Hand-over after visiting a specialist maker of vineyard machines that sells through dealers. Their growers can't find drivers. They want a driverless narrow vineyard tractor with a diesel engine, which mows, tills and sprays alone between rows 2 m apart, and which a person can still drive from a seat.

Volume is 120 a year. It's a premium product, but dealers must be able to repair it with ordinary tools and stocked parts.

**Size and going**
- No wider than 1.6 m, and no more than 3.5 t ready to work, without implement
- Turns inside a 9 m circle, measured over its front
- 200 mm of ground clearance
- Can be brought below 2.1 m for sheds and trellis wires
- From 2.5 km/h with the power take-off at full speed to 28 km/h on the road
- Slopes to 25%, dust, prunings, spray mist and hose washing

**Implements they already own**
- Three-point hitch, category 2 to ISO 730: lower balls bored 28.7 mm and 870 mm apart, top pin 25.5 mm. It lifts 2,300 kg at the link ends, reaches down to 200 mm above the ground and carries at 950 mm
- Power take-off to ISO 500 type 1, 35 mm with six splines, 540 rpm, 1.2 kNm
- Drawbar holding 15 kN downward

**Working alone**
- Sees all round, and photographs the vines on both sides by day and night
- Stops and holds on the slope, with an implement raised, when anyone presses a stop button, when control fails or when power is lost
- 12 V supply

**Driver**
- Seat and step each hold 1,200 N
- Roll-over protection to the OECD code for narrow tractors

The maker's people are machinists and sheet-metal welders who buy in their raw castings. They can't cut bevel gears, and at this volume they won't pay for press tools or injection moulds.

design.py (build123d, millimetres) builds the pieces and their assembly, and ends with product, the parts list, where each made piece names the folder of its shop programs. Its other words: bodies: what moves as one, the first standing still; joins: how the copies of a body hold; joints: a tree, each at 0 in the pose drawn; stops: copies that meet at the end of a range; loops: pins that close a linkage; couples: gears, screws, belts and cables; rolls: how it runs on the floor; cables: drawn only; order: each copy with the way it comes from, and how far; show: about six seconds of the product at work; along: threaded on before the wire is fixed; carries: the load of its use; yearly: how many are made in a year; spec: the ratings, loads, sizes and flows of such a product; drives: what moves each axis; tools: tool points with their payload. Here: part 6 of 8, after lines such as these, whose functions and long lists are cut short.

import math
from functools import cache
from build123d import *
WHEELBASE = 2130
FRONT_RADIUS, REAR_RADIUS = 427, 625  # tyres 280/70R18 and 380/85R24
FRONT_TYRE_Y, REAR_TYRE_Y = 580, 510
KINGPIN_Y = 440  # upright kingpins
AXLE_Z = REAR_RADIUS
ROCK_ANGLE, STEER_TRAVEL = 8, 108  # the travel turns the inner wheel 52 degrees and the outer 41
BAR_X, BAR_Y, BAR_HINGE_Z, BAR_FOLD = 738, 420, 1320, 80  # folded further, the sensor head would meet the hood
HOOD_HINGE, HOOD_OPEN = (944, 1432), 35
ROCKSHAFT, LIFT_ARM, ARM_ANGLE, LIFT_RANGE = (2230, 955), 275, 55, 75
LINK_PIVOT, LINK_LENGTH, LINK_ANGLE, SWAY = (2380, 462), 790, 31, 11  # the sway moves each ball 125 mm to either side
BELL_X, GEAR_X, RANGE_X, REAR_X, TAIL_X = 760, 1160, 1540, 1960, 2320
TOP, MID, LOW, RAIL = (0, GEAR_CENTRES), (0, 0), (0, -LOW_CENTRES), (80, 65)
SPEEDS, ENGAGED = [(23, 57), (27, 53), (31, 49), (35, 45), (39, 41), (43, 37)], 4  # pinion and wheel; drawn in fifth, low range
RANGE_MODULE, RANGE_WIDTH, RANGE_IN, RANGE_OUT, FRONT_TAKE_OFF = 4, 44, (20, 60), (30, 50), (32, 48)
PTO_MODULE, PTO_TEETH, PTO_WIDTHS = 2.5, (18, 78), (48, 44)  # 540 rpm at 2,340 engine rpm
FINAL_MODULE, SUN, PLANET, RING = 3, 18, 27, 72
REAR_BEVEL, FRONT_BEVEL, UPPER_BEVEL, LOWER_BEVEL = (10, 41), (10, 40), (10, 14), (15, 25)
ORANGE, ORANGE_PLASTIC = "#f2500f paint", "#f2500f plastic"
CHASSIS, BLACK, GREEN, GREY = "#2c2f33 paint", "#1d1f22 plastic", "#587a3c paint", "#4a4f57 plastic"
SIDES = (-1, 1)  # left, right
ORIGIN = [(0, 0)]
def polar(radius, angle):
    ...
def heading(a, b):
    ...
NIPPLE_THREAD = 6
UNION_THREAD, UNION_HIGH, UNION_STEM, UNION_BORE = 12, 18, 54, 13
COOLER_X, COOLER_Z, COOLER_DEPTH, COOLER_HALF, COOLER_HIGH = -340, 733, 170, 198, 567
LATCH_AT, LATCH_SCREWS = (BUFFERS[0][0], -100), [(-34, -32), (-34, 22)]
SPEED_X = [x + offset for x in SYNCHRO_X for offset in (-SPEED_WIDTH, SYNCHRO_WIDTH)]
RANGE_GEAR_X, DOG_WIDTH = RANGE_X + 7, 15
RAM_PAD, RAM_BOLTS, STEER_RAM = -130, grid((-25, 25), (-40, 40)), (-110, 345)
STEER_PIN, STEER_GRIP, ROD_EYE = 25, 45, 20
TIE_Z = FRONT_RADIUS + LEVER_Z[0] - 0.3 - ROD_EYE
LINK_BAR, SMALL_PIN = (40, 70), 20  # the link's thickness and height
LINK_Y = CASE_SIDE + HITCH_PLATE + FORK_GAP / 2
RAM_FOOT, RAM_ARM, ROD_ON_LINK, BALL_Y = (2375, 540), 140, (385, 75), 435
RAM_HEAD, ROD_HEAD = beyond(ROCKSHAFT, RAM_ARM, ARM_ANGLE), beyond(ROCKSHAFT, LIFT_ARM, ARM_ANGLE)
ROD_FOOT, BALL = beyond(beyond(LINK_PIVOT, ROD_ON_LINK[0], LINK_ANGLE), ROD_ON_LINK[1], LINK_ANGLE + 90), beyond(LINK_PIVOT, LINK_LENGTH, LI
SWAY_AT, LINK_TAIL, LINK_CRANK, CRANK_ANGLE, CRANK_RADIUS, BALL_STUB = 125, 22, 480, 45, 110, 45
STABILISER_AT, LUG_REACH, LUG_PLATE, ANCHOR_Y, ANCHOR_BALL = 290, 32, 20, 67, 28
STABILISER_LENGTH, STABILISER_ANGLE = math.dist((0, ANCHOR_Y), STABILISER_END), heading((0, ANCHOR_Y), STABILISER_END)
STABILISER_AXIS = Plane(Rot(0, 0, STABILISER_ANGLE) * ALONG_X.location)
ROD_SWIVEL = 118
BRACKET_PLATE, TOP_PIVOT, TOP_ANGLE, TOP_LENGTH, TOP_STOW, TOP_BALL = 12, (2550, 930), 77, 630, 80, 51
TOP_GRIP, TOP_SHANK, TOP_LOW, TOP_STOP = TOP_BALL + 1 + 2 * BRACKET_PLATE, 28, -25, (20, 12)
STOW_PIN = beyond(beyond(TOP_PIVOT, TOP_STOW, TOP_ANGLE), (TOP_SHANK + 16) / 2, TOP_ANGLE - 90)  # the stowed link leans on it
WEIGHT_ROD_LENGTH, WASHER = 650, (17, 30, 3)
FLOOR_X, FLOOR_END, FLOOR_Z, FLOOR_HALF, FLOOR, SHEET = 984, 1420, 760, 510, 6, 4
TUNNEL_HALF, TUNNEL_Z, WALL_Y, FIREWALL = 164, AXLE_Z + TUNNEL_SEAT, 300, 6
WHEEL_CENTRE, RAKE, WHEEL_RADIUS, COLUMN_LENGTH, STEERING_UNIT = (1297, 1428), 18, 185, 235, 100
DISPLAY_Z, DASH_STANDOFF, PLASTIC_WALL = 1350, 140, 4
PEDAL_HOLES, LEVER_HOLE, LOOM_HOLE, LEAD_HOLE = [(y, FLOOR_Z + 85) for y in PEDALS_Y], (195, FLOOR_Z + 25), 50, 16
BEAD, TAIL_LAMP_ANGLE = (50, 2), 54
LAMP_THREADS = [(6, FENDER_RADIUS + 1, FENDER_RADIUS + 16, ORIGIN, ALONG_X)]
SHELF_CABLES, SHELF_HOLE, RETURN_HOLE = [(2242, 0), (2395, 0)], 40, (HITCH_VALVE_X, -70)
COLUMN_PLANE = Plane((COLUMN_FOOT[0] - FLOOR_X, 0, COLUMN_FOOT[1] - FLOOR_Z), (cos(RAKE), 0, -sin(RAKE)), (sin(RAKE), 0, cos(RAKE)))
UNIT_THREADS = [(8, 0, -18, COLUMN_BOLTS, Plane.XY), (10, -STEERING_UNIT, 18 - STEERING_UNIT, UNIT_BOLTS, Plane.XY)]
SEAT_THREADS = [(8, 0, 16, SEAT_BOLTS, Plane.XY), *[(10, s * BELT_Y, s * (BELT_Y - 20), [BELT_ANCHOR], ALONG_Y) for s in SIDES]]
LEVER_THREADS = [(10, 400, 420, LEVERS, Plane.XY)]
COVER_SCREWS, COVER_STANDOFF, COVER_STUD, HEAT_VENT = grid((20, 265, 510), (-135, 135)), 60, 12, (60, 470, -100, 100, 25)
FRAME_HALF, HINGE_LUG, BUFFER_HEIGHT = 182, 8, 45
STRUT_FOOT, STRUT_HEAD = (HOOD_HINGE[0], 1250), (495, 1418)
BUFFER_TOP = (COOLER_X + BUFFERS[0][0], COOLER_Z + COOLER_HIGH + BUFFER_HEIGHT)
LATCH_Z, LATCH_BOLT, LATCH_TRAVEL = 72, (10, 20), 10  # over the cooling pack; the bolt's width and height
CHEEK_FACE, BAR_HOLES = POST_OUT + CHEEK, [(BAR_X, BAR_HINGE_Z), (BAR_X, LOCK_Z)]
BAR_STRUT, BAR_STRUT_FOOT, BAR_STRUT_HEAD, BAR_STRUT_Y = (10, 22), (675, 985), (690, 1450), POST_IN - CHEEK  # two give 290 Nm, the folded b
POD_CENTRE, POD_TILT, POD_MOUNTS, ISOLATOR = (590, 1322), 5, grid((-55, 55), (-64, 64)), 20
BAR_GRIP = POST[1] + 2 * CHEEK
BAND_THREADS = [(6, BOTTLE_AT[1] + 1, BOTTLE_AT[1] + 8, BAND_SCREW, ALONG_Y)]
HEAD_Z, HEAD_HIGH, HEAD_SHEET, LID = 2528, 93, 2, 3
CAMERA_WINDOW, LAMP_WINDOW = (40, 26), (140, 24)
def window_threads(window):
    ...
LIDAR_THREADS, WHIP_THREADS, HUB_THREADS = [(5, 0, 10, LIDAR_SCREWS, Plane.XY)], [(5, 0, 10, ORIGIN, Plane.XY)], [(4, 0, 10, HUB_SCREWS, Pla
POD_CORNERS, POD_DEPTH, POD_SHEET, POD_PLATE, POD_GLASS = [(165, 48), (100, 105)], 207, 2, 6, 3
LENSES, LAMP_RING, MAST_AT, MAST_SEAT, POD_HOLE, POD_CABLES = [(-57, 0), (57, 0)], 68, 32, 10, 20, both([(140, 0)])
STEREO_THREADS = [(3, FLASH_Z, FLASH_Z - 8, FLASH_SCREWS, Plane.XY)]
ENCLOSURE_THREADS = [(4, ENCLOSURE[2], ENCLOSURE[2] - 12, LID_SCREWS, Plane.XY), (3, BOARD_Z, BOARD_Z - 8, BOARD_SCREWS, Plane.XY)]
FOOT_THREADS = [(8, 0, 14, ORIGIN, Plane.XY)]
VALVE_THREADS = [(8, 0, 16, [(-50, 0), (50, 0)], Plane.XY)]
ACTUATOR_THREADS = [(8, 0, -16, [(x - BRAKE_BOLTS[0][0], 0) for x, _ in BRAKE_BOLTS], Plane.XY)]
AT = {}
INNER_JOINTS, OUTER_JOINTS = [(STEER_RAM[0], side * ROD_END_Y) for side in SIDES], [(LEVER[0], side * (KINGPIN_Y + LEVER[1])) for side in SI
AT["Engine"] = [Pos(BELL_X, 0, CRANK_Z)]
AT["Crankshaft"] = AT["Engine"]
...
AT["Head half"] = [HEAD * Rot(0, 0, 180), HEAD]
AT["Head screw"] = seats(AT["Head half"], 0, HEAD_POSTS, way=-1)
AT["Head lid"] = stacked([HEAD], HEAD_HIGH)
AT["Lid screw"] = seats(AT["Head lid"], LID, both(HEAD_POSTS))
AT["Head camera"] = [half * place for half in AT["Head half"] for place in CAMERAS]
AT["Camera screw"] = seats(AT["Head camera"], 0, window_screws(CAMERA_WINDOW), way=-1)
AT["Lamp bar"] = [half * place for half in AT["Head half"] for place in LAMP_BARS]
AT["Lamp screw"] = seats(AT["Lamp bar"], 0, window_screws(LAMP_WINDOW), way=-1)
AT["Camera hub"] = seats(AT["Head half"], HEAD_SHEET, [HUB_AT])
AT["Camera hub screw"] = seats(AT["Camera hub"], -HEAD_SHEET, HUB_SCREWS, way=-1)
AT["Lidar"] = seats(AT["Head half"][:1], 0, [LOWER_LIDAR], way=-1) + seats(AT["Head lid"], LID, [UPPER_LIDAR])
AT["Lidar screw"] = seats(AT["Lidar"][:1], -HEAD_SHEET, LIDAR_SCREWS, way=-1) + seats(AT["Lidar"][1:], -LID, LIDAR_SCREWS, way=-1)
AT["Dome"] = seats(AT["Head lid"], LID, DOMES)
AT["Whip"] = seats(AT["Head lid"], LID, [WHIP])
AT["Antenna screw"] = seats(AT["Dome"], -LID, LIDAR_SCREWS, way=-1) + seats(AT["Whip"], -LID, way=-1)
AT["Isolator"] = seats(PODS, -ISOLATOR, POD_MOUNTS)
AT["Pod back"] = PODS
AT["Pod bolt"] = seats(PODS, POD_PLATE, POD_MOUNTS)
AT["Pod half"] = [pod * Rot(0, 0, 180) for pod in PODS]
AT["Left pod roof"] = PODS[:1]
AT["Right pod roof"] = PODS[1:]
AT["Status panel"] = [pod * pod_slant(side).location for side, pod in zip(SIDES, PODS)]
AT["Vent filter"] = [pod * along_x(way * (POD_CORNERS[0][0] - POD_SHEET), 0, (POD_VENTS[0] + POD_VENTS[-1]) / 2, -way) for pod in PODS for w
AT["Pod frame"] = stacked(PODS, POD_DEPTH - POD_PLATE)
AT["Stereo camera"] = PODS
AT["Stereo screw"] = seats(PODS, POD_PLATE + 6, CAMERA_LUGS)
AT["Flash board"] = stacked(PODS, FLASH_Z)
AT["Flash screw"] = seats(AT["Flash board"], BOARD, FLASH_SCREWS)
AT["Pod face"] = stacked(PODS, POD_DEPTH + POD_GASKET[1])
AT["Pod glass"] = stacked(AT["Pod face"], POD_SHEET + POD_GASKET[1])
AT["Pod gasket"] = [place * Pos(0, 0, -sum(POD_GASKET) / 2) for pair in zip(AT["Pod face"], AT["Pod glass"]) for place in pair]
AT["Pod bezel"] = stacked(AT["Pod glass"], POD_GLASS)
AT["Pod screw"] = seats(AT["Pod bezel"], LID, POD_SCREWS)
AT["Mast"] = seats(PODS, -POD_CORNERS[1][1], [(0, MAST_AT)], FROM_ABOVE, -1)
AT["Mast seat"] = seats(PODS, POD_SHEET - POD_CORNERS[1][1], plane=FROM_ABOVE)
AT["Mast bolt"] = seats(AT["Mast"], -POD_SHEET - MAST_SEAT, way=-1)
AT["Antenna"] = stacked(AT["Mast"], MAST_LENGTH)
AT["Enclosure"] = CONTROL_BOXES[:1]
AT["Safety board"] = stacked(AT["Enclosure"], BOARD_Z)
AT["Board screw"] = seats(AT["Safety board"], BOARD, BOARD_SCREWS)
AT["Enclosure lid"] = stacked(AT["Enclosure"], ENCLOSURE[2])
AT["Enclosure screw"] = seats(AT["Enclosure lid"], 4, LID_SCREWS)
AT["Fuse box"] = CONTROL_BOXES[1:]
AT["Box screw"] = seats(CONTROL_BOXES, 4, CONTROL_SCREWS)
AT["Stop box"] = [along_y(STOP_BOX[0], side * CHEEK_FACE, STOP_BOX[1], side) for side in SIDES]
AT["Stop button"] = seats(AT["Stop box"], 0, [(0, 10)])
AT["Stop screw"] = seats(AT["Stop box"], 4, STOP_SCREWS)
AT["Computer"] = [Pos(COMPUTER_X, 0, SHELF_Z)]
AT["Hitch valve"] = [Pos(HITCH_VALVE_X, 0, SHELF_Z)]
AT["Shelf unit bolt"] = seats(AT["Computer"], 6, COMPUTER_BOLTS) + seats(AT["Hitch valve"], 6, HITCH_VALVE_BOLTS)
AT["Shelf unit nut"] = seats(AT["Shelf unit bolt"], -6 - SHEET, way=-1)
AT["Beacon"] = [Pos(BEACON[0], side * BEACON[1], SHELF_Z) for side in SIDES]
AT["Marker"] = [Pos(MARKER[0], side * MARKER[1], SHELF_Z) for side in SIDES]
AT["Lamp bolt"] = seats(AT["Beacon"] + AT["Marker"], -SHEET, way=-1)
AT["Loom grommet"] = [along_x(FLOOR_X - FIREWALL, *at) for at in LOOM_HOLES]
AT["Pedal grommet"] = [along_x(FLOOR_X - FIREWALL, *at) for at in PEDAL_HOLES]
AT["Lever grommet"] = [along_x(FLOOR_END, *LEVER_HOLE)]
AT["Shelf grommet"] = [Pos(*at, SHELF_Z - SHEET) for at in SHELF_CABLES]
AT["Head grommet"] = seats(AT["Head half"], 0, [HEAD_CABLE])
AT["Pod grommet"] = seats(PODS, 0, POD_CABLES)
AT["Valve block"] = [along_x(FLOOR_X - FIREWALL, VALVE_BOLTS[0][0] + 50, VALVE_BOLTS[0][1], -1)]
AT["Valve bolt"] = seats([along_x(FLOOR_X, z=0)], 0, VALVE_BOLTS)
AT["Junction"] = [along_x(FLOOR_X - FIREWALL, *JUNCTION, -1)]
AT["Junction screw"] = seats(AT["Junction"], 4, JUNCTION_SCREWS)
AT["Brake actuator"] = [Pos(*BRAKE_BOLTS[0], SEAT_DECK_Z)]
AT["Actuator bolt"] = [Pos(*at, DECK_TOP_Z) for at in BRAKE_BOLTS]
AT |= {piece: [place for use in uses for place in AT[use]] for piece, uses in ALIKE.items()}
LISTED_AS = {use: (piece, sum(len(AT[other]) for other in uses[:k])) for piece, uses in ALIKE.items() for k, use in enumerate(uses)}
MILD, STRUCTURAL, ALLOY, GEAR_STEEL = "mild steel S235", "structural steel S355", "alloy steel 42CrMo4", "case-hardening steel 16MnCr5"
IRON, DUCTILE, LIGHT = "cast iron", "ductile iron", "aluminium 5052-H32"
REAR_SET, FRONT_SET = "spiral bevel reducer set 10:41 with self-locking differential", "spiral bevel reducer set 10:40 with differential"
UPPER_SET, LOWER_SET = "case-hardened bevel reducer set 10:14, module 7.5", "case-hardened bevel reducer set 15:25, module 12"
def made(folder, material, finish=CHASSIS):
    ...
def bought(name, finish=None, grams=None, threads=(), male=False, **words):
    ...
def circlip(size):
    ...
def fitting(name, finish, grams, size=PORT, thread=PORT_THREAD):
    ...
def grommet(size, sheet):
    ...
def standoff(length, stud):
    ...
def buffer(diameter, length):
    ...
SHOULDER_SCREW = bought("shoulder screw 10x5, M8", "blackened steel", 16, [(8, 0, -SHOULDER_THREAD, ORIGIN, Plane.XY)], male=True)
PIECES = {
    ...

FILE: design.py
    "Brake union": bought("pipe union M10 with sealed stem", "zinc steel", 65, [(10, -UNION_STEM, -UNION_STEM - UNION_THREAD, ORIGIN, Plane.XY)], male=True),
    "Brake cam": fitting("brake cam with lever and cable stop, sealed in an M27x2 bush", "zinc steel", 750),
    "Sun shaft": made("sun_shaft", GEAR_STEEL, "steel"),
    "Ring gear": made("ring_gear", ALLOY),
    "Planet carrier": made("planet_carrier", ALLOY, "steel"),
    "Planet pin": made("planet_pin", GEAR_STEEL, "steel"),
    "Planet": made("planet", GEAR_STEEL, "steel"),
    "Planet bearing": bought("pair of needle bearings NKI 35/20 with an 8 mm spacer", "steel"),
    "Planet bearing ring": bought("pair of needle bearings NKI 35/20 with an 8 mm spacer", "steel"),
    "Axle housing": made("axle_housing", IRON),
    "Axle bolt": bought("ISO4017 M16x140"),
    "Rear axle shaft": made("rear_axle_shaft", ALLOY, "steel"),
    "Rear wheel bearing": bought("taper roller bearing 32914", "steel"),
    "Rear wheel bearing ring": bought("taper roller bearing 32914", "steel"),
    "Carrier bearing": bought("taper roller bearing 32918", "steel"),
    "Carrier bearing ring": bought("taper roller bearing 32918", "steel"),
    "Rear hub": made("hub", DUCTILE),
    "Rear hub seal": bought("cassette seal 90x120x12", "black rubber", 120, material="rubber NBR"),
    "Centre housing": made("centre_housing", DUCTILE),
    "Front pinion": bought(FRONT_SET, "steel", 1900),
    "Front differential": bought(FRONT_SET, "steel", 11000),
    "Front pinion bearing": bought("cylindrical roller bearing NUP 208", "steel"),
    "Front pinion bearing ring": bought("cylindrical roller bearing NUP 208", "steel"),
    "Bearing spacer": made("bearing_spacer", MILD, "steel"),
    "Seal carrier": made("seal_carrier", "steel C45", "zinc steel"),
    "Carrier screw": bought("ISO4762 M5x16"),
    "Front pinion seal": bought("shaft seal 40x68x8", "black rubber", 30, material="rubber NBR"),
    "Front differential bearing": bought("ball bearing 6010", "steel"),
    "Front differential bearing ring": bought("ball bearing 6010", "steel"),
    "Axle arm": made("axle_arm", DUCTILE),
    "Kingpin case": made("kingpin_case", DUCTILE),
    "Kingpin case bolt": bought("ISO4017 M12x35"),
    "Upper pinion": bought(UPPER_SET, "steel", 3900),
    "Half shaft bearing": bought("taper roller bearing 32010", "steel"),
    "Half shaft bearing ring": bought("taper roller bearing 32010", "steel"),
    "Upper wheel": bought(UPPER_SET, "steel", 1200),
    "Kingpin shaft": made("kingpin_shaft", ALLOY, "steel"),
    "Kingpin bearing": bought("taper roller bearing 32009", "steel"),
    "Kingpin bearing ring": bought("taper roller bearing 32009", "steel"),
    "Lower pinion": bought(LOWER_SET, "steel", 5600),
    "Gear washer": bought("washer DIN 9021 17x50x3", "zinc steel", material="steel"),
    "Lower wheel": bought(LOWER_SET, "steel", 9300),
    "Left knuckle": made("left_knuckle", DUCTILE),
    "Right knuckle": made("right_knuckle", DUCTILE),
    "Kingpin bush": made("kingpin_bush", "phosphor bronze", "bronze"),
    "Kingpin seal": bought("shaft seal 105x120x8", "black rubber", 45, material="rubber NBR"),
    "Kingpin cap": made("kingpin_cap", "steel C45"),
    "Kingpin yoke": made("kingpin_yoke", STRUCTURAL),
    "Yoke bush": bought("bronze bush 30x36x20 with grease hole", "bronze", 55),
    "Angle sensor": bought("two-channel Hall angle sensor 5 V", BLACK, 60),
    "Sensor screw": bought("ISO7380 M5x12"),
    "Pot cover": bought("end cap seal 190x12", "black rubber", 330, material="rubber NBR"),
    "Knuckle cover": made("knuckle_cover", DUCTILE),
    "Axle drain plug": bought("ISO4017 M16x16"),
    "Axle breather": fitting("filler plug with breather M16", "zinc steel", 45, 16, 16),
    "Stub axle": made("stub_axle", ALLOY, "steel"),
    "Front wheel bearing": bought("taper roller bearing 32914", "steel"),
    "Front wheel bearing ring": bought("taper roller bearing 32914", "steel"),
    "Crown bearing": bought("taper roller bearing 32918", "steel"),
    "Crown bearing ring": bought("taper roller bearing 32918", "steel"),
    "Front hub": made("hub", DUCTILE),
    "Front hub seal": bought("cassette seal 90x120x12", "black rubber", 120, material="rubber NBR"),
    "Pivot block": made("pivot_block", DUCTILE),
    "Pivot bush": bought("bronze bush 100x110x54 with grease hole", "bronze", 780),
    "Grease nipple": fitting("grease nipple DIN 71412 M6", "zinc steel", 3, 6, NIPPLE_THREAD),
    "Steering barrel": bought("double-ended steering cylinder 50/32x216, 17 MPa", CHASSIS, 5500),
    "Steering rod": bought("double-ended steering cylinder 50/32x216, 17 MPa", "chrome", 4200),
    "Tie rod": bought("tie rod with two sealed, greased 25 mm bearing eyes", CHASSIS, 650),
    "Steering pin": made("steering_pin", "steel C45", "zinc steel"),
    "Rear disc": made("rear_disc", STRUCTURAL, ORANGE),
    "Disc rib": made("disc_rib", MILD, ORANGE),
    "Rear wheel bolt": bought("ISO4017 M16x30"),
    "Lug ring": made("lug_ring", MILD, ORANGE),
    "Rear rim": made("rear_rim", MILD, ORANGE),
    "Rear tyre": bought("lug tyre 380/85R24", "black rubber", 72000, material="rubber"),
    "Front disc": made("front_disc", STRUCTURAL, ORANGE),
    "Front rim": made("front_rim", MILD, ORANGE),
    "Tyre valve": bought("tyre valve TR413", "black rubber", 10, material="rubber EPDM"),
    "Front tyre": bought("lug tyre 280/70R18", "black rubber", 31000, material="rubber"),
    "Hub cap": bought("push-on hub cap 110", BLACK, 90, material="PP"),
    "Rockshaft housing": made("rockshaft_housing", DUCTILE),
    "Lift bolt": bought("ISO4017 M16x50"),
    "Rockshaft": made("rockshaft", ALLOY, "steel"),
    "Rock bush": bought("bronze bush 70x80x50", "bronze", 500),
    "Rock seal": bought("shaft seal 70x80x10", "black rubber", 25, material="rubber NBR"),
    "Rock collar": made("rock_collar", MILD),
    "Lift arm": made("lift_arm", STRUCTURAL),
    "Hitch cheek": made("hitch_cheek", STRUCTURAL),
    "Cheek spacer": made("cheek_spacer", "steel C45", "zinc steel"),
    "Cheek bolt": bought("ISO4017 M16x120"),
    "Cheek dowel": bought("hardened dowel pin ISO 8734 25x120", "steel", 460),
    "Link swivel": made("link_swivel", STRUCTURAL),
    "Lower link": made("lower_link", ALLOY),
    "Link ear": made("link_ear", STRUCTURAL),
    "Link lug": made("link_lug", STRUCTURAL),
    "Ball end": bought("weld-on ball end, category 2", CHASSIS, 1400, material=STRUCTURAL),
    "Lift rod": bought("adjustable lift rod with swivel fork and ball eye, category 2", CHASSIS, 3400),
    "Rod clevis": bought("adjustable lift rod with swivel fork and ball eye, category 2", CHASSIS, 1300),
    "Rod ball": bought("adjustable lift rod with swivel fork and ball eye, category 2", "steel", 220),
    "Stabiliser": bought("turnbuckle stabiliser M20 with lock nut, fork and ball eye", "zinc steel", 1350),
    "Stabiliser rod": bought("turnbuckle stabiliser M20 with lock nut, fork and ball eye", "zinc steel", 520),
    "Stabiliser ball": bought("turnbuckle stabiliser M20 with lock nut, fork and ball eye", "steel", 100),
    "Lift barrel": bought("lift cylinder 63/36x170 with bushed eyes and stroke sensor, 19 MPa", CHASSIS, 3600),
    "Lift piston": bought("lift cylinder 63/36x170 with bushed eyes and stroke sensor, 19 MPa", "chrome", 3100),
    "Cheek pin": made("cheek_pin", ALLOY, "zinc steel"),
    "Clevis pin": made("hitch_pin", ALLOY, "zinc steel"),
    "Foot pin": made("foot_pin", ALLOY, "zinc steel"),
    "Swivel pin": made("swivel_pin", ALLOY, "zinc steel"),
    "Stabiliser pin": made("stabiliser_pin", ALLOY, "zinc steel"),
    "Bracket base": made("bracket_base", STRUCTURAL),
    "Bracket side": made("bracket_side", STRUCTURAL),
    "Link stop": made("link_stop", STRUCTURAL),
    "Top link": bought("top link, category 2", CHASSIS, 6000),
    "Top pin": made("top_pin", ALLOY, "zinc steel"),
    "Stow pin": bought("ball lock pin 16x80", "zinc steel", 225),
    "Jaw base": made("jaw_base", STRUCTURAL),
    "Drawbar": made("drawbar", STRUCTURAL),
    "Jaw plate": made("jaw_plate", STRUCTURAL),
    "Jaw web": made("jaw_web", STRUCTURAL),
    "Anchor lug": made("anchor_lug", STRUCTURAL),
    "Drawbar pin": made("drawbar_pin", ALLOY, "zinc steel"),
    "Frame rail": made("frame_rail", STRUCTURAL),
    "Cross plate": made("cross_plate", STRUCTURAL),
    "Front deck": made("front_deck", STRUCTURAL),
    "Cooler deck": made("cooler_deck", STRUCTURAL),
    "Front plate": made("front_plate", STRUCTURAL),
    "Hook shelf": made("hook_shelf", STRUCTURAL),
    "Hook bar": made("hook_bar", STRUCTURAL),
    "Weight": made("weight", IRON, "#272d38 paint"),
    "Weight rod": bought(f"ROD M16x{WEIGHT_ROD_LENGTH}"),
    "Weight washer": bought("ISO7089 M16"),
    "Guard cheek": made("guard_cheek", STRUCTURAL),
    "Guard tube": made("guard_tube", MILD),
    "Side panel": made("side_panel", MILD),
    "Floor": made("floor", MILD),
    "Tunnel bolt": bought("ISO4017 M12x25"),
    "Firewall": made("firewall", MILD),
    "Pedestal": made("pedestal", MILD),
    "Seat deck": made("seat_deck", MILD),
    "Deck beam": made("deck_beam", MILD),
    "Fender wall": made("fender_wall", MILD, ORANGE),
    "Fender": made("fender", MILD, ORANGE),
    "Fender bead": made("fender_bead", MILD, ORANGE),
    "Tail lamp": bought("LED tail and turn lamp 12 V 5 W", "#d8401c plastic", 300, LAMP_THREADS),
    "Rear shelf": made("rear_shelf", MILD),
    "Step": made("step", STRUCTURAL),
    "Fuel tank": made("fuel_tank", "HDPE", BLACK),
    "Filler": bought("spin-weld filler neck with vented cap", BLACK, 90, material="HDPE"),
    "Tank outlet": bought("spin-weld hose outlet 10", BLACK, 8, material="HDPE"),
    "Tank strap": made("tank_strap", MILD, "zinc steel"),
    "Strap bolt": bought("ISO4017 M6x10"),
    "Column bracket": made("column_bracket", STRUCTURAL),
    "Steering unit": bought("hydrostatic steering unit 80 cc", CHASSIS, 5500, UNIT_THREADS),
    "Dash standoff": standoff(DASH_STANDOFF, FIREWALL),
    "Console": made("console", "ASA", GREY),
    "Display": bought("instrument display 12 V 6 W", BLACK, 450),
    "Dash screw": bought("ISO7380 M6x20"),
    "Steering column": bought("steering column with shuttle and lamp stalks", BLACK, 2200),
    "Column shaft": bought("steering column with shuttle and lamp stalks", "steel", 600),
    "Column screw": bought("ISO4762 M8x25"),
    "Steering wheel": bought("steering wheel 370", BLACK, 1600, material="steel"),
    "Seat": bought("suspension seat with presence switch and belt anchorages", "#25272b plastic", 24000, SEAT_THREADS),
    "Belt reel": bought("retracting lap belt, ISO 3776", BLACK, 750),
    "Belt buckle": bought("lap belt buckle, ISO 3776", BLACK, 280),
    "Pedal": bought("electronic pedal 5 V", BLACK, 650),
    "Brake pedal": bought("brake pedal with 22 mm master cylinder, reservoir and 5 V sensor", BLACK, 1900),
    "Lever box": bought("two-lever control console 12 V", BLACK, 3000, LEVER_THREADS, male=True),
    "Knob": bought("lever knob M10", ORANGE_PLASTIC, 70, [(10, 0, 20, ORIGIN, Plane.XY)]),
    "Hood": made("hood", "ASA", ORANGE_PLASTIC),
    "Screen": made("screen", MILD, "#17181a paint"),
    "Hood frame": made("hood_frame", MILD),
    "Clinch nut": bought("CLINCH M6"),
    "Hood standoff": standoff(COVER_STANDOFF, COVER_STUD),
    "Hood cover": made("hood_cover", "ASA", ORANGE_PLASTIC),
    "Cover plate": made("cover_plate", LIGHT, "#dfe2e6 paint"),
    "Hinge lug": made("hinge_lug", MILD),
    "Strut barrel": bought("gas strut 8/19, 700 N, that locks when fully out", BLACK, 260),
    "Strut rod": bought("gas strut 8/19, 700 N, that locks when fully out", "chrome", 150),
    "Hood buffer": buffer(36, BUFFER_HEIGHT),
    "Latch case": bought("cable-released slam latch with spring bolt", "zinc steel", 320),
    "Latch bolt": bought("cable-released slam latch with spring bolt", "zinc steel", 110),
    "Latch pull": fitting("release knob M10 with Bowden cable", BLACK, 60, 10, 14),
    "Nose": made("nose", "ASA", BLACK),
    "Left headlamp": bought("left head lamp with H4 bulb 12 V 55 W", "chrome", 700, material="PC"),
    "Right headlamp": bought("right head lamp with H4 bulb 12 V 55 W", "chrome", 700, material="PC"),
    "Nose block": made("nose_block", "PA12", BLACK),
    "Foot plate": made("foot_plate", STRUCTURAL),
    "Outrigger": made("outrigger", STRUCTURAL),
    "Post": made("post", STRUCTURAL),
    "Locker pad": made("screw_pad", MILD),
    "Bottle pad": made("screw_pad", MILD, "#39424e paint"),
    "Inner cheek": made("inner_cheek", STRUCTURAL),
    "Outer cheek": made("outer_cheek", STRUCTURAL),
    "Stop plate": made("stop_plate", STRUCTURAL),
    "Stay": made("stay", MILD, "#6b7078 paint"),
    "Control plate": made("control_plate", MILD),
    "Hoop": made("hoop", STRUCTURAL, "#39424e paint"),
    "Bar sleeve": made("bar_sleeve", STRUCTURAL, "#39424e paint"),
    "Bar lug": made("bar_lug", MILD, "#39424e paint"),
    "Bar strut barrel": bought("friction gas strut 10/22, 800 N", BLACK, 340),
    "Bar strut rod": bought("friction gas strut 10/22, 800 N", "chrome", 190),
    "Hinge bolt": bought("ISO4017 M16x110"),
    "Lock pin": bought("ball lock pin 16x80", "zinc steel", 225),
    "Tool box": bought("steel tool box 335x100x100", "#5b6068 paint", 2500),
    "Urea tank": bought("urea tank 9 l with dosing pump", BLACK, 11500),
    "Locker bolt": bought("ISO4017 M6x12"),
    "Bottle bracket": bought("extinguisher bracket with clamp band", BLACK, 300, BAND_THREADS),
    "Extinguisher": bought("powder extinguisher 1 kg", "#d8261c paint", 1800),
    "Head post": made("head_post", MILD),
    "Head half": made("head_half", LIGHT, "#24272b paint"),
    "Head lid": made("head_lid", LIGHT, "#24272b paint"),
    "Head camera": bought("GMSL camera 12 V 2 W, IP69K", "#b9c4dc plastic", 70, window_threads(CAMERA_WINDOW)),
    "Lamp bar": bought("LED work lamp 12 V 18 W, IP69K", "#fbfbe8 plastic", 190, window_threads(LAMP_WINDOW)),
    "Camera hub": bought("ten-way camera, sensor and lamp hub 12 V 4 W, passing 10 A, IP67", "aluminium", 180, HUB_THREADS),
    "Camera hub screw": bought("ISO7380 M4x10"),
    "Lidar": bought("lidar 12 V 10 W", "#30343c plastic", 450, LIDAR_THREADS),
    "Dome": bought("RTK satellite antenna with receiver 12 V 2 W", "#eceeea plastic", 420, LIDAR_THREADS),
    "Whip": bought("whip aerial", BLACK, 60, WHIP_THREADS),
    "Isolator": buffer(30, ISOLATOR),
    "Pod back": made("pod_back", LIGHT, GREEN),
    "Pod bolt": bought("ISO4762 M8x14"),
    "Pod half": made("pod_half", LIGHT, GREEN),
    "Left pod roof": made("left_pod_roof", LIGHT, GREEN),
    "Right pod roof": made("right_pod_roof", LIGHT, GREEN),
    "Status panel": bought("sealed status display with service socket 12 V 1 W", "#14161a plastic", 110),
    "Vent filter": bought("self-adhesive ePTFE vent filter 80x140", "#3a2f28 plastic", 12),
    "Pod frame": made("pod_frame", LIGHT, GREEN),
    "Stereo camera": bought("stereo camera with processor 12 V 25 W", "#0e0f11 plastic", 2600, STEREO_THREADS),
    "Flash board": made("flash_board", "FR4", "#f2e23c plastic"),
    "Pod face": made("pod_face", LIGHT, "#7d9450 paint"),
    "Pod glass": made("pod_glass", "acrylic", "clear"),
    "Pod gasket": made("pod_gasket", "rubber EPDM", "black rubber"),
    "Pod bezel": made("pod_bezel", LIGHT, GREEN),
    "Pod screw": bought("ISO7380 M4x16"),
    "Mast": made("mast", "aluminium 6061-T6", "aluminium"),
    "Mast seat": made("mast_seat", LIGHT, GREEN),
    "Mast bolt": bought("ISO4017 M8x25"),
    "Antenna": bought("cellular antenna with M8 stud", "#30343c plastic", 150, [(8, 0, -14, ORIGIN, Plane.XY)], male=True),
    "Enclosure": bought("die-cast enclosure 140x208x62 with cable glands, IP67", "#5b6068 paint", 900, ENCLOSURE_THREADS),
    "Safety board": made("safety_board", "FR4", "green plastic"),
    "Enclosure lid": bought("lid for enclosure 140x208", "#5b6068 paint", 310),
    "Enclosure screw": bought("ISO7380 M4x12"),
    "Fuse box": bought("fuse and relay box with 12 V 500 W converter", BLACK, 2100),
    "Stop box": bought("two-channel stop switch 12 V 5 A", "#30343c plastic", 260),

    "Stop button": bought("two-channel stop switch 12 V 5 A", "#d8261c plastic", 40),
    "Computer": bought("sealed vision computer with inertial unit and modem 12 V 250 W", "#3d4a5c paint", 14000),
    "Hitch valve": bought("hitch and remote valve 60 l/min, 19 MPa, CAN, 12 V 2 A", CHASSIS, 14500),
    "Beacon": bought("amber LED beacon 12 V 10 W", "#f7931a plastic", 520, FOOT_THREADS),
    "Marker": bought("amber LED marker lamp 12 V 2 W", "#f7931a plastic", 90, FOOT_THREADS),
    "Loom grommet": grommet(LOOM_HOLE, FIREWALL),
    "Pedal grommet": grommet(LEAD_HOLE, FIREWALL),
    "Lever grommet": grommet(LEAD_HOLE, SHEET),
    "Shelf grommet": grommet(SHELF_HOLE, SHEET),
    "Head grommet": grommet(LEAD_HOLE, HEAD_SHEET),
    "Pod grommet": grommet(POD_HOLE, POD_PLATE),
    "Valve block": bought("valve block for steering, forward, reverse, PTO and front drive, with relief and 2 MPa reducing valves, CAN, 12 V 2 A", "zinc steel", 7500, VALVE_THREADS),
    "Junction": bought("sealed sensor junction box, six ways", BLACK, 180),
    "Brake actuator": bought("spring-applied cable brake actuator with balance bar, 1.5 kN, 50 mm, 12 V 3 A", CHASSIS, 4800, ACTUATOR_THREADS),
    "Bolt M8x16": bought("ISO4017 M8x16"),
    "Bolt M8x20": bought("ISO4017 M8x20"),
    "Bolt M10x20": bought("ISO4017 M10x20"),
    "Bolt M10x25": bought("ISO4017 M10x25"),
    "Bolt M10x30": bought("ISO4017 M10x30"),
    "Bolt M10x35": bought("ISO4017 M10x35"),
    "Bolt M12x30": bought("ISO4017 M12x30"),
    "Bolt M12x40": bought("ISO4017 M12x40"),
    "Bolt M16x25": bought("ISO4017 M16x25"),
    "Bolt M16x35": bought("ISO4017 M16x35"),
    "Bolt M16x40": bought("ISO4017 M16x40"),
    "Bolt M16x45": bought("ISO4017 M16x45"),
    "Circlip 20": circlip(SMALL_PIN),
    "Circlip 25": circlip(STEER_PIN),
    "End washer": made("end_washer", MILD),
    "Nut M8": bought("ISO7040 M8"),
    "Nut M10": bought("ISO7040 M10"),
    "Nut M16": bought("ISO7040 M16"),
    "Screw M3x8": bought("ISO7380 M3x8"),
    "Screw M5x10": bought("ISO7380 M5x10"),
    "Screw M6x10": bought("ISO7380 M6x10"),
    "Screw M6x12": bought("ISO7380 M6x12"),
    "Screw M6x16": bought("ISO7380 M6x16"),
    "Shoulder screw": SHOULDER_SCREW,
}


# ---------------------------------------------------------------- bodies, joins and joints
X, Y, Z = (1, 0, 0), (0, 1, 0), (0, 0, 1)
NAMED_SIDES = list(zip(SIDES, ("left", "right")))
LOOSE_SPEEDS = [speed for speed in range(1, len(SPEEDS) + 1) if speed != ENGAGED + 1]


def some(name, *numbers):
    piece, before = LISTED_AS.get(name, (name, 0))
    return [f"{piece}-{before + number}" for number in numbers]


def every(*names):
    return [copy for name in names for copy in some(name, *range(1, len(AT[name]) + 1))]


def sided(side, *names):
    """The left or the right half of these pieces' copies."""
    return [copy for name in names for k, copy in enumerate(every(name)) if (2 * k >= len(AT[name])) == (side > 0)]


def valves(side):
    """Air and water valves of a rear wheel, then the air valve of a front wheel."""
    return some("Tyre valve", *((1, 2, 5) if side < 0 else (3, 4, 6)))


BODIES = {
    "frame": every("Clutch housing"),
    "crank": every("Crankshaft", "Damper", "Damper bolt", "Input shaft", "Shuttle input", "PTO line", "PTO clutch", "PTO tail line", "Line coupling",
                   "PTO pinion shaft", "Line bearing ring", "PTO pinion bearing ring", "Tip bearing ring"),
    "main shaft": every("Main shaft", "Shuttle output", "Main bearing ring", "Pinion spacer", *[f"Speed {k} pinion" for k in range(1, 7)]) + some("Spacer", 1, 2, 3, 4),
    "countershaft": every("Countershaft", "Pilot bearing", "Counter bearing ring", "Range pinion", "Dog plate", f"Speed {ENGAGED + 1} wheel") + some("Thrust collar", 1, 2, 3) + ["Spacer-7"]
    + some("Speed bearing ring", *range(1, 7)) + some("Speed bearing", ENGAGED + 1) + some("Synchro hub", 1, 2, 3) + some("Synchro sleeve", 1, 2, 3),
    **{f"speed {k} wheel": every(f"Speed {k} wheel") + some("Speed bearing", k) for k in LOOSE_SPEEDS},
    "lay gear": every("Lay pinion", "Lay wheel", "Lay circlip", "Lay bearing"),
    "pinion shaft": every("Rear pinion", "Low gear", "Long spacer", "Take-off pinion", "Pinion bearing ring", "Pinion circlip")
    + ["Thrust collar-4", "Synchro hub-4", "Synchro sleeve-4", "Speed bearing-7", "Speed bearing ring-7"],
    "front drive": every("Front drive shaft", "Take-off wheel", "Lay bearing ring", "Lay spacer", "Drive spacer", "Tail collar", "Drive bearing ring", "Drive tail bearing ring", "Front drive clutch",
                         "Prop sleeve", "Prop tube", "Front pinion", "Front pinion bearing ring"),
    "PTO": every("PTO shaft", "PTO wheel", "PTO bearing ring") + some("Spacer", 5, 6),
    "rear differential": every("Rear differential", "Differential bearing ring", "Sun shaft", "Brake discs"),
    **{f"planet {k}": some("Planet", k) + some("Planet bearing", k) for k in range(1, 7)},
    "front axle": every("Centre housing", "Front pinion bearing", "Front pinion seal", "Front differential bearing", "Axle arm", "Arm bolt", "Half shaft bearing",
                        "Kingpin case", "Kingpin case bolt", "Kingpin bearing", "Kingpin cap", "Steering barrel", "Barrel bolt", "Bearing spacer", "Seal carrier", "Carrier screw"),
    "front differential": every("Front differential", "Front differential bearing ring", "Upper pinion", "Half shaft bearing ring"),
    "steering rod": every("Steering rod") + some("Steering pin", 1, 2) + some("Steering clip", 1, 2),
    "steering wheel": every("Steering wheel", "Column shaft"),
    "rockshaft": every("Rockshaft", "Rock collar", "Lift arm", "Arm washer", "Arm washer bolt", "Clevis pin", "Clevis clip"),
    "top link": every("Top link"),
    "stow pin": every("Stow pin"),
    "hood": every("Hood", "Screen", "Hood frame", "Hood standoff", "Hood cover", "Cover plate", "Cover screw", "Clinch nut", "Strut nut") + some("Strut screw", 2),
    "hood latch": every("Latch bolt"),
    "strut barrel": every("Strut barrel"),
    "strut rod": every("Strut rod"),
    "roll bar": every("Hoop", "Bar sleeve", "Bar lug", "Bottle pad", "Bottle bracket", "Bottle screw", "Band screw", "Extinguisher", "Head post", "Head half", "Head screw", "Head lid", "Lid screw", "Head camera", "Camera screw",
                      "Lamp bar", "Lamp screw", "Camera hub", "Camera hub screw", "Lidar", "Lidar screw", "Dome", "Whip", "Antenna screw", "Head grommet") + some("Bar strut screw", 2, 4),
}
for side, word in NAMED_SIDES:
    BODIES |= {
        f"{word} rear wheel": sided(side, "Planet carrier", "Planet pin", "Planet bearing ring", "Rear axle shaft", "Carrier washer", "Carrier bolt", "Carrier bearing ring", "Rear wheel bearing ring", "Rear hub",
                                    "Rear hub washer", "Rear hub bolt", "Rear disc", "Disc rib", "Rear wheel bolt", "Lug ring", "Rim bolt", "Rim nut", "Rear rim", "Rear tyre")
        + valves(side)[:2] + sided(side, "Hub cap")[:1],
        f"{word} kingpin shaft": sided(side, "Kingpin shaft", "Kingpin bearing ring", "Upper wheel", "Lower pinion", "Gear washer", "Gear bolt"),
        f"{word} knuckle": every(f"{word.title()} knuckle") + (every("Angle sensor", "Sensor screw") if side < 0 else [])
        + sided(side, "Kingpin bush", "Kingpin yoke", "Yoke bush", "Yoke bolt", "Pot cover", "Knuckle cover", "Knuckle bolt", "Crown bearing", "Front wheel bearing", "Front hub seal",
                "Kingpin seal", "Axle drain plug", "Axle breather") + some("Steering pin", 3 + (side > 0)) + some("Steering clip", 3 + (side > 0)) + some("Grease nipple", 1 + (side > 0)),
        f"{word} front wheel": sided(side, "Lower wheel", "Stub axle", "Stub washer", "Stub bolt", "Crown bearing ring", "Front wheel bearing ring", "Front hub", "Front hub washer", "Front hub bolt",
                                     "Front disc", "Front wheel bolt", "Front rim", "Front tyre") + valves(side)[2:] + sided(side, "Hub cap")[1:],
        f"{word} tie rod": sided(side, "Tie rod"),
        f"{word} swivel": sided(side, "Link swivel", "Swivel pin", "Swivel clip"),
        f"{word} lower link": sided(side, "Lower link", "Ball end", "Link ear", "Link lug", "Rod ball", "Foot pin", "Foot clip") + sided(side, "Stabiliser pin")[1:] + sided(side, "Stabiliser clip")[1:],
        f"{word} stabiliser": sided(side, "Stabiliser"),
        f"{word} stabiliser rod": sided(side, "Stabiliser rod"),
        f"{word} rod clevis": sided(side, "Rod clevis"),
        f"{word} lift rod": sided(side, "Lift rod"),
        f"{word} lift barrel": sided(side, "Lift barrel"),
        f"{word} lift piston": sided(side, "Lift piston"),
        f"{word} lock pin": sided(side, "Lock pin"),
        f"{word} bar strut barrel": sided(side, "Bar strut barrel"),
        f"{word} bar strut rod": sided(side, "Bar strut rod"),
    }


def joined(how, *pairs):
    """Each copy of the first piece with its share of the second's."""
    lists = [[every(names) if isinstance(names, str) else names for names in pair] for pair in pairs]
    return [[copy, seconds[k * len(seconds) // len(firsts)], how] for firsts, seconds in lists for k, copy in enumerate(firsts)]


KNUCKLES, POD_ROOFS, BEARING_WALLS = every("Left knuckle", "Right knuckle"), every("Left pod roof", "Right pod roof"), every("Clutch housing", "Gear case")
JOINS = [
    *joined("press", ("Main bearing", BEARING_WALLS), ("Counter bearing", BEARING_WALLS), ("Main bearing ring", "Main shaft"), ("Counter bearing ring", "Countershaft"),
            ("Speed bearing", every(*[f"Speed {k} wheel" for k in range(1, 7)], "Low gear")), ("Lay bearing", "Lay pinion"),
            ("Drive bearing", "Gear case"), ("Drive bearing ring", "Front drive shaft"), ("Drive tail bearing", "Range case"), ("Drive tail bearing ring", "Front drive shaft"),
            ("Line bearing", "Range case"), ("Line bearing ring", "PTO tail line"), ("PTO pinion bearing", "Rear case"), ("PTO pinion bearing ring", "PTO pinion shaft"),
            ("Pilot bearing", "Countershaft"), ("Carrier bearing", "Axle housing"), ("Carrier bearing ring", "Planet carrier"), ("Crown bearing", "Knuckle cover"),
            ("Crown bearing ring", "Lower wheel"), ("Yoke bush", "Kingpin yoke"), ("Planet carrier", "Rear axle shaft"), ("Rear hub", "Rear axle shaft"),
            ("Lower wheel", "Stub axle"), ("Front hub", "Stub axle"), ("PTO bearing", every("Rear case", "PTO cover")),
            ("PTO bearing ring", "PTO shaft"), ("Shaft seal", every("Gear case", "PTO cover")), ("End cap", "Clutch housing"), ("Shift rail", "Clutch housing"),
            ("Tip bearing", "PTO cover"), ("Tip bearing ring", "PTO pinion shaft"), ("Shift fork", "Shift piston"),
            ("Pinion bearing", "Range case"), ("Pinion bearing ring", "Rear pinion"), ("Differential bearing", "Brake housing"), ("Differential bearing ring", "Rear differential"),
            ("Planet pin", "Planet carrier"), ("Planet bearing", "Planet"), ("Rear wheel bearing", "Axle housing"), ("Rear wheel bearing ring", "Rear axle shaft"),
            ("Rear hub seal", "Axle housing"), ("Front pinion bearing", "Centre housing"), ("Front pinion bearing ring", "Front pinion"), ("Front pinion seal", "Seal carrier"),
            ("Front differential bearing", "Axle arm"), ("Front differential bearing ring", "Front differential"), ("Half shaft bearing", "Kingpin case"),
            ("Half shaft bearing ring", "Upper pinion"), ("Kingpin bearing", "Kingpin case"), ("Kingpin bearing ring", "Kingpin shaft"), ("Kingpin bush", KNUCKLES), ("Kingpin seal", "Kingpin bush"),
            ("Kingpin cap", "Kingpin case"), ("Pot cover", KNUCKLES), ("Front wheel bearing", "Knuckle cover"), ("Front wheel bearing ring", "Stub axle"),
            ("Front hub seal", "Knuckle cover"), ("Pivot bush", "Pivot block"), ("Rock bush", "Rockshaft housing"), ("Rock seal", "Rockshaft housing"),
            ("Cheek dowel", "Rear case"), ("Clinch nut", "Hood frame"), ("Tyre valve", every("Rear rim", "Front disc")),
            ("Hub cap", [hub for side in SIDES for hub in sided(side, "Rear hub", "Front hub")]),
            ("Steering wheel", "Column shaft"),  # on a tapered spline, drawn up by a nut under its cap
            ("Dowel", every("Clutch housing", "Gear case", "Range case", "Rear case"))),
    # MIG fillet welds; TIG on the pods and the tail pipe; the tanks' necks and outlets are spin welded
    *joined("weld", ("Prop sleeve", "Prop tube"), ("Rear rim", "Lug ring"), ("Front rim", "Front disc"), ("Ball end", "Lower link"), ("Bracket side", "Bracket base"),
            ("Link ear", "Lower link"), ("Link lug", "Lower link"), ("Anchor lug", "Jaw base"), *[("Link stop", [plate]) for plate in every("Bracket side")],
            ("Jaw plate", "Jaw base"), ("Jaw web", "Jaw base"), *[("Jaw web", [plate]) for plate in every("Jaw plate")],
            *[(name, [rail]) for name in ("Cross plate", "Front deck", "Cooler deck", "Front plate") for rail in every("Frame rail")],
            ("Hook shelf", "Front plate"), ("Hook bar", "Hook shelf"), ("Guard cheek", "Guard tube"), ("Firewall", "Floor"), ("Pedestal", "Floor"), ("Seat deck", "Floor"),
            ("Deck beam", "Seat deck"), ("Locker pad", "Post"), ("Bottle pad", "Hoop"), ("Mast seat", "Pod back"), ("Tank outlet", "Fuel tank"),
            ("Hinge lug", "Firewall"), ("Fender", "Fender wall"), ("Fender bead", "Fender"), ("Outrigger", "Foot plate"), ("Outrigger", "Post"), ("Inner cheek", "Post"),
            ("Outer cheek", "Post"), ("Stop plate", "Post"), ("Stay", "Post"), ("Stay", "Outer cheek"), ("Control plate", "Post"), ("Head post", "Hoop"),
            ("Bar sleeve", "Hoop"), ("Bar lug", "Hoop"), ("Pipe bracket", "Tail pipe"), ("Disc rib", "Rear disc"),
            ("Pod half", "Pod back"), ("Pod half", "Pod frame"), (POD_ROOFS, "Pod back"), (POD_ROOFS, "Pod frame"), (POD_ROOFS, "Pod half"), ("Tail pipe", "Catalyst"), ("Filler", "Fuel tank")),
    *joined("glue", ("Screen", "Hood"), (every("Left headlamp", "Right headlamp", "Nose block"), "Nose"), ("Status panel", POD_ROOFS), ("Vent filter", POD_ROOFS), ("Vent filter", "Pod half")),
    *joined("clamp", ("Bottle bracket", "Extinguisher")),
    *joined("snap", ("Lay circlip", "Lay pinion"), ("Pinion circlip", "Rear pinion"),
            *[(f"{name} clip", f"{name} pin") for name in ("Steering", "Cheek", "Clevis", "Foot", "Swivel", "Stabiliser", "Top", "Drawbar")]),
]


def joint(body, on, at, axis, kind="hinge", **words):
    return {"name": body, "type": kind, "on": on, "moves": body, "at": list(at), "axis": list(axis), **words}


def across(at, y=0):
    return at[0], y, at[1]


def lengthwise(line, x):
    return x, line[0], AXLE_Z + line[1]


def toward(a, b):
    return across(polar(1, heading(a, b)))


def place_of(copy):
    name, number = copy.rsplit("-", 1)
    return AT[name][int(number) - 1]


FORWARD = (0, -1, 0)  # a wheel that turns about this axis rolls forward
JOINTS = [
    joint("crank", "frame", lengthwise(TOP, BELL_X), X), joint("main shaft", "frame", lengthwise(TOP, GEAR_X), X), joint("countershaft", "frame", lengthwise(MID, GEAR_X), X),
    *[joint(f"speed {k} wheel", "countershaft", lengthwise(MID, SPEED_X[k - 1]), X) for k in LOOSE_SPEEDS],
    joint("pinion shaft", "frame", lengthwise(MID, REAR_X), X), joint("front drive", "frame", lengthwise(LOW, RANGE_X), X),
    joint("lay gear", "front drive", lengthwise(LOW, RANGE_GEAR_X), X), joint("PTO", "frame", lengthwise(MID, TAIL_X), X),
    joint("rear differential", "frame", lengthwise(MID, WHEELBASE), FORWARD),
    joint("front axle", "frame", lengthwise(LOW, 0), X, range=[-ROCK_ANGLE, ROCK_ANGLE], holds_by="load"),
    joint("front differential", "front axle", lengthwise(LOW, 0), FORWARD),
    joint("steering rod", "front axle", across(STEER_RAM), Y, "slide", range=[-STEER_TRAVEL, STEER_TRAVEL]),
    joint("steering wheel", "frame", across(WHEEL_CENTRE), COLUMN_PLANE.z_dir, holds_by="hand"),  # it moves the rod through oil, 3.1 turns from lock to lock; no couple
    joint("rockshaft", "frame", across(ROCKSHAFT), FORWARD, range=[-LIFT_RANGE, 0]),
    joint("stow pin", "frame", across(STOW_PIN, -TOP_GRIP / 2), (0, -1, 0), "slide", range=[0, TOP_GRIP + 24], loose=True),
    joint("top link", "frame", across(TOP_PIVOT), FORWARD, range=[TOP_LOW - TOP_ANGLE, 0], holds_by="hand"),
    joint("hood latch", "frame", (BUFFER_TOP[0], LATCH_AT[1] - 30, COOLER_Z + COOLER_HIGH + LATCH_Z), Y, "slide", range=[0, LATCH_TRAVEL], holds_by="hand"),
    joint("hood", "frame", across(HOOD_HINGE), Y, range=[0, HOOD_OPEN], after={"hood latch": LATCH_TRAVEL}, holds_by=["Strut rod-1", "Strut barrel-1"]),
    joint("strut barrel", "hood", across(STRUT_HEAD, -FRAME_HALF), Y), joint("strut rod", "strut barrel", across(STRUT_HEAD, -FRAME_HALF - 14.5), toward(STRUT_HEAD, STRUT_FOOT), "slide"),
    joint("roll bar", "frame", across(BAR_HOLES[0]), FORWARD, range=[0, BAR_FOLD], holds_by=["Bar strut rod-1", "Bar strut barrel-1"]),
]
LOOPS = [{"between": ["strut rod", "frame"], "at": across(STRUT_FOOT, -FRAME_HALF), "axis": Y}]
for (side, word), inner, outer in zip(NAMED_SIDES, INNER_JOINTS, OUTER_JOINTS):
    kingpin, y = (0, side * KINGPIN_Y, FRONT_RADIUS), side * LINK_Y
    upright, rod, stabiliser = Plane(LINK_FRAME).z_dir, Plane(AT["Lift rod"][side > 0]), AT["Stabiliser"][side > 0] * STABILISER_AXIS.location
    JOINTS += [
        joint(f"{word} rear wheel", "frame", (WHEELBASE, side * REAR_TYRE_Y, AXLE_Z), FORWARD),
        *[joint(copy.replace("Planet-", "planet "), f"{word} rear wheel", place_of(copy).position, FORWARD) for copy in sided(side, "Planet")],
        joint(f"{word} kingpin shaft", "front axle", kingpin, Z), joint(f"{word} knuckle", "front axle", kingpin, Z),
        joint(f"{word} front wheel", f"{word} knuckle", (0, side * FRONT_TYRE_Y, FRONT_RADIUS), FORWARD), joint(f"{word} tie rod", "steering rod", (*inner, TIE_Z), Z),
        joint(f"{word} swivel", "frame", across(LINK_PIVOT, y), FORWARD),
        joint(f"{word} lower link", f"{word} swivel", (LINK_FRAME * Pos(SWAY_AT, y)).position, upright, range=[-SWAY, SWAY], holds_by=sided(side, "Stabiliser rod", "Stabiliser")),
        joint(f"{word} stabiliser", f"{word} lower link", (stabiliser * Pos(0, 0, STABILISER_LENGTH)).position, upright),
        joint(f"{word} stabiliser rod", f"{word} stabiliser", (stabiliser * Pos(0, 0, 150)).position, Plane(stabiliser).z_dir, "slide"),
        joint(f"{word} rod clevis", "rockshaft", across(ROD_HEAD, y), FORWARD), joint(f"{word} lift rod", f"{word} rod clevis", rod.origin + rod.x_dir * ROD_SWIVEL, rod.y_dir),
        joint(f"{word} lift barrel", "frame", across(RAM_FOOT, y), FORWARD), joint(f"{word} lift piston", f"{word} lift barrel", across(RAM_FOOT, y), toward(RAM_FOOT, RAM_HEAD), "slide"),
        joint(f"{word} lock pin", "frame", across(BAR_HOLES[1], side * CHEEK_FACE), (0, side, 0), "slide", range=[0, BAR_GRIP + 20], loose=True),
        joint(f"{word} bar strut barrel", "roll bar", across(BAR_STRUT_HEAD, side * BAR_STRUT_Y), Y),
        joint(f"{word} bar strut rod", f"{word} bar strut barrel", across(BAR_STRUT_HEAD, side * (BAR_STRUT_Y - 14.5)), toward(BAR_STRUT_HEAD, BAR_STRUT_FOOT), "slide"),
    ]
    LOOPS += [{"between": [f"{word} tie rod", f"{word} knuckle"], "at": (*outer, TIE_Z), "axis": Z},
              {"between": [f"{word} lift rod", f"{word} lower link"], "at": across(ROD_FOOT, y), "axis": Y, "type": "ball"},
              {"between": [f"{word} stabiliser rod", "frame"], "at": across(LINK_PIVOT, side * ANCHOR_Y), "axis": Y, "type": "ball"},
              {"between": [f"{word} lift piston", "rockshaft"], "at": across(RAM_HEAD, y), "axis": Y},
              {"between": [f"{word} bar strut rod", "frame"], "at": across(BAR_STRUT_FOOT, side * BAR_STRUT_Y), "axis": Y}]


def couple(follows, drive, ratio, follower, driver, **words):
    return {"follows": follows, "drive": drive, "ratio": ratio, "between": [follower, driver], **words}


def ratio(teeth):
    return teeth[0] / teeth[1]


FINAL, MAIN_TURNS = 1 + RING / SUN, -1 / ratio(SPEEDS[ENGAGED])
LAY_TURNS, FRONT_TURNS = -1 / ratio(RANGE_OUT), -ratio(FRONT_TAKE_OFF)  # for one turn of the pinion shaft
OVERALL = FINAL / ratio(REAR_BEVEL) / ratio(RANGE_OUT) / ratio(RANGE_IN) / ratio(SPEEDS[ENGAGED])  # 108 to 1: 5.2 km/h at 2,400 rpm
# The kingpin shafts turn the front wheels against their half shafts; the front crown wheel lies on the left to make up for it
# The bought bevel sets are drawn as their cones, without teeth
COUPLES = [
    couple("rear differential", "left rear wheel", FINAL, "Sun shaft-1", "Planet-1"),
    couple("right rear wheel", "rear differential", 1 / FINAL, "Planet-4", "Sun shaft-2"),
    *[couple(copy.replace("Planet-", "planet "), f"{word} rear wheel", -RING / PLANET, copy, *sided(side, "Ring gear")) for side, word in NAMED_SIDES for copy in sided(side, "Planet")],
    couple("pinion shaft", "rear differential", -1 / ratio(REAR_BEVEL), "Rear pinion-1", "Rear differential-1", unit=True),
    couple("front drive", "pinion shaft", FRONT_TURNS, "Take-off wheel-1", "Take-off pinion-1"),
    couple("lay gear", "pinion shaft", LAY_TURNS - FRONT_TURNS, "Lay pinion-1", "Low gear-1"),
    couple("countershaft", "lay gear", -LAY_TURNS / ratio(RANGE_IN) / (LAY_TURNS - FRONT_TURNS), "Range pinion-1", "Lay wheel-1"),
    couple("main shaft", "countershaft", MAIN_TURNS, f"Speed {ENGAGED + 1} pinion-1", f"Speed {ENGAGED + 1} wheel-1"),
    *[couple(f"speed {k} wheel", "main shaft", -ratio(SPEEDS[k - 1]) - 1 / MAIN_TURNS, f"Speed {k} wheel-1", f"Speed {k} pinion-1") for k in LOOSE_SPEEDS],
    couple("crank", "main shaft", 1, "Shuttle input-1", "Shuttle output-1", unit=True),
    couple("PTO", "crank", -ratio(PTO_TEETH), "PTO wheel-1", "PTO pinion shaft-1"),  # clockwise from behind, as ISO 500 asks
    couple("front differential", "front drive", -ratio(FRONT_BEVEL), "Front differential-1", "Front pinion-1", unit=True),
]
for side, word in NAMED_SIDES:
    COUPLES += [couple(f"{word} kingpin shaft", "front differential", side * ratio(UPPER_BEVEL), *sided(side, "Upper wheel", "Upper pinion"), unit=True),
                couple(f"{word} front wheel", f"{word} kingpin shaft", -side * ratio(LOWER_BEVEL), *sided(side, "Lower wheel", "Lower pinion"), unit=True)]

DRIVES = [
    {"joint": "left rear wheel", "by": ["Engine-1", "Crankshaft-1"], "rated": 12000, "peak": 16000, "speed": round(2400 * 6 / OVERALL), "brake": True},
    {"joint": "steering rod", "by": ["Steering barrel-1", "Steering rod-1"], "rated": 15000, "peak": 19000, "speed": 72},
    {"joint": "rockshaft", "by": ["Lift barrel-1", "Lift piston-1"], "rated": 14700, "peak": 16300, "speed": 30, "brake": True},
]
STOPS = [*[{"joint": "front axle", "at": side * ROCK_ANGLE, "between": sided(side, "Axle arm", "Frame rail")} for side in SIDES],
         *[{"joint": "top link", "at": at, "between": ["Top link-1", stop]} for at, stop in zip((0, TOP_LOW - TOP_ANGLE), every("Link stop"))],
         {"joint": "hood", "at": 0, "between": ["Hood frame-1", "Hood buffer-1"]}, {"joint": "hood", "at": HOOD_OPEN, "between": ["Strut rod-1", "Strut barrel-1"]},
         *[{"joint": "roll bar", "at": at, "between": ["Hoop-1", "Stop plate-1"]} for at in (0, BAR_FOLD)]]


# ---------------------------------------------------------------- order of assembly
FRONT, DOWN, SPINE = (-1, 0, 0), (0, 0, -1), (0, 0, AXLE_Z + 30)


def put(copies, way=None, travel=600):
    return [{"put": copies if isinstance(copies, list) else every(copies), **({"from": list(way), "travel": travel} if way else {})}]


def one_by_one(copies, way, travel=600):
    return [step for copy in copies for step in put([copy], way, travel)]


def fitted(copies, travel=60, way=1):
    """Screws, pins and the like, each along its own axis."""
    by_way = {}
    for copy in copies if isinstance(copies, list) else every(copies):
        by_way.setdefault(tuple(round(way * v, 6) + 0.0 for v in Plane(place_of(copy)).z_dir), []).append(copy)
    return [step for axis, together in by_way.items() for step in put(together, axis, travel)]


def tucked(copies, travel, middle):
    """Flange bolts, brought in from the side away from the middle and then along their axes."""
    by_path = {}
    for copy in copies if isinstance(copies, list) else every(copies):
        place = Plane(place_of(copy))
        offset = place.origin - Vector(middle)
        offset -= place.z_dir * offset.dot(place.z_dir)
        aside = max([Vector(way) * side for way in (X, Y, Z) for side in SIDES], key=offset.dot)
        by_path.setdefault(tuple(tuple(round(v) for v in move) for move in (place.z_dir * travel, aside * 500)), []).append(copy)
    return [{"put": together, "path": path} for path, together in by_path.items()]


def bearing(copies, way, travel=600):
    return [step for copy in copies for step in put([copy, " ring-".join(copy.rsplit("-", 1))], way, travel)]


def group(name, *steps, way=None, travel=600, path=None):
    """Built aside, then brought in as one."""
    arrival = [{"put": [f"@{name}"], "path": path}] if path else put([f"@{name}"], way, travel)
    return [{"group": name, "steps": [step for run in steps for step in run]}, *arrival]


def synchro(k, way=X):
    return group(f"synchro {k}", put([f"Synchro hub-{k}", f"Synchro sleeve-{k}"]),
                 group(f"fork {k}", put([f"Shift piston-{k}"]), put([f"Shift fork-{k}"], X, 40), way=(0, *polar(1, heading(MID, RAIL))), travel=120), way=way)


def speed_pair(k):
    return put(f"Speed {k} pinion", X) + group(f"speed {k}", put(f"Speed {k} wheel"), bearing(some("Speed bearing", k), X, 40), way=X)


def rear_side(side, word):
    out, inward, own = (0, side, 0), (0, -side, 0), lambda *names: sided(side, *names)
    planets = [step for copy, needles in zip(own("Planet"), own("Planet bearing"))
               for step in group(copy.lower(), put([copy]), bearing([needles], inward, 60), way=inward, travel=80)]
    return [
        *group(f"{word} brake", put(own("Brake housing")), bearing(own("Differential bearing"), inward, 40), put(own("Brake", "Brake discs"), out, 60), fitted(own("Brake screw")),
               fitted(own("Brake union", "Brake cam"), 80), way=out, travel=120),
        *put(own("Sun shaft"), out, 300), *put(own("Ring gear"), out, 100),
        *group(f"{word} final drive", put(own("Axle housing")), bearing(own("Carrier bearing"), inward, 100), put(own("Rear axle shaft"), out, 300),
               bearing(own("Rear wheel bearing"), out, 120), put(own("Rear hub seal"), out, 100), put(own("Planet carrier"), inward, 140),
               fitted(own("Carrier washer"), 40), fitted(own("Carrier bolt")), planets, put(own("Planet pin"), inward, 100), put(own("Rear hub"), out, 100), put(own("Rear hub washer"), out, 40), fitted(own("Rear hub bolt")), way=out, travel=120),
        *fitted(own("Axle bolt"), 160)]


def front_side(side, word):
    out, inward, own = (0, side, 0), (0, -side, 0), lambda *names: sided(side, *names)
    return [
        *group(f"{word} arm", put(own("Kingpin case")), bearing(own("Kingpin bearing")[1:], Z, 150), put(own("Kingpin shaft"), DOWN, 200), bearing(own("Kingpin bearing")[:1], DOWN, 100),
               put(own("Upper wheel"), Z, 150), fitted(own("Gear washer")[1:], 100), fitted(own("Gear bolt")[1:], 120),
               group(f"{word} half shaft", put(own("Upper pinion")), bearing(own("Half shaft bearing"), inward, 400), way=inward, travel=400),
               put(some("Bearing spacer", 2 + (side > 0)), inward, 400), put(own("Axle arm"), inward, 300), tucked(own("Kingpin case bolt"), 40, lengthwise(LOW, 0)),
               bearing(own("Front differential bearing"), inward, 80), put(own("Kingpin cap"), Z, 40), way=out, travel=120),
        *tucked(own("Arm bolt"), 40, lengthwise(LOW, 0)),
        *group(f"{word} knuckle", put(f"{word.title()} knuckle"), put(own("Kingpin bush"), Z, 300), put(own("Kingpin seal"), Z, 240), way=DOWN, travel=360),
        *group(f"{word} yoke", put(own("Kingpin yoke")), put(own("Yoke bush"), Z, 30), fitted(some("Grease nipple", 1 + (side > 0)), 20), way=Z, travel=80), *fitted(own("Yoke bolt"), 100),
        *put(own("Lower pinion"), DOWN, 120),
        *fitted(own("Gear washer")[:1]), *fitted(own("Gear bolt")[:1]), *put(own("Pot cover"), DOWN, 30),
        *group(f"{word} stub", put(own("Knuckle cover")), bearing(own("Crown bearing"), inward, 40), put(own("Stub axle"), out, 150), bearing(own("Front wheel bearing"), out, 120),
               put(own("Front hub seal"), out, 100), put(own("Lower wheel"), inward, 80), fitted(own("Stub washer"), 30), fitted(own("Stub bolt")), way=out, travel=80),
        *fitted(own("Knuckle bolt", "Axle drain plug", "Axle breather")), *put(own("Front hub"), out, 100), *put(own("Front hub washer"), out, 40), *fitted(own("Front hub bolt"))]


def hitch_side(side, word):
    out, inward, own = (0, side, 0), (0, -side, 0), lambda *names: sided(side, *names)
    rearward, upright = Plane(LINK_FRAME).x_dir, Plane(LINK_FRAME).z_dir
    return [*put(own("Stabiliser", "Stabiliser rod", "Stabiliser ball"), rearward, 200), *fitted(own("Stabiliser pin")[:1]),
            *put(own("Rock collar"), out, 80), *put(own("Lift arm"), out, 60), *put(own("Arm washer"), out, 30), *fitted(own("Arm washer bolt")),
            *put(own("Hitch cheek")[:1], DOWN, 300), *fitted(own("Cheek spacer")), *put(own("Hitch cheek")[1:], DOWN, 300), *fitted(own("Cheek dowel"), 130), *fitted(own("Cheek bolt"), 130),
            *put(own("Link swivel"), rearward, 200),
            *group(f"{word} link", put(own("Lower link")), put(own("Ball end"), X, 40), put(own("Link lug") + own("Link ear")[:1], inward, 40), put(own("Link ear")[1:], out, 40),
                   way=rearward, travel=100), *put(own("Swivel pin") + own("Stabiliser pin")[1:], upright, 130),
            *put(own("Swivel clip"), -upright, 12), *fitted(own("Stabiliser clip"), 12, -1), *put(own("Lift barrel", "Lift piston"), across(polar(1, ARM_ANGLE)), 300),
            *put(own("Lift rod", "Rod clevis", "Rod ball"), across(polar(1, ARM_ANGLE)), 200),
            *put(own("Cheek pin", "Clevis pin", "Foot pin"), out, 100), *put(own("Cheek clip", "Clevis clip", "Foot clip"), inward, 12)]


def fender_side(side, word):
    out, own = (0, side, 0), lambda *names: sided(side, *names)
    return [*group(f"{word} fender", put(own("Fender wall")), put(own("Fender"), out, 50), put(own("Fender bead"), out, 100),
                   put(own("Tail lamp"), across(polar(1, TAIL_LAMP_ANGLE)), 60), fitted(own("Tail lamp screw")), way=out, travel=300),
            *fitted(own("Fender bolt")), {"put": own("Fender nut")[2:], "path": [[0, -side * 14, 0], [-210, 0, 0], [0, 0, -800]]},
            {"put": own("Fender nut")[:2], "path": [[0, -side * 14, 0], [0, 0, -800]]},
            *group(f"{word} tank", put(own("Fuel tank")), fitted(own("Filler", "Tank outlet"), 30), way=DOWN, travel=500), *put(own("Tank strap"), DOWN, 450), *fitted(own("Strap bolt"), 20)]
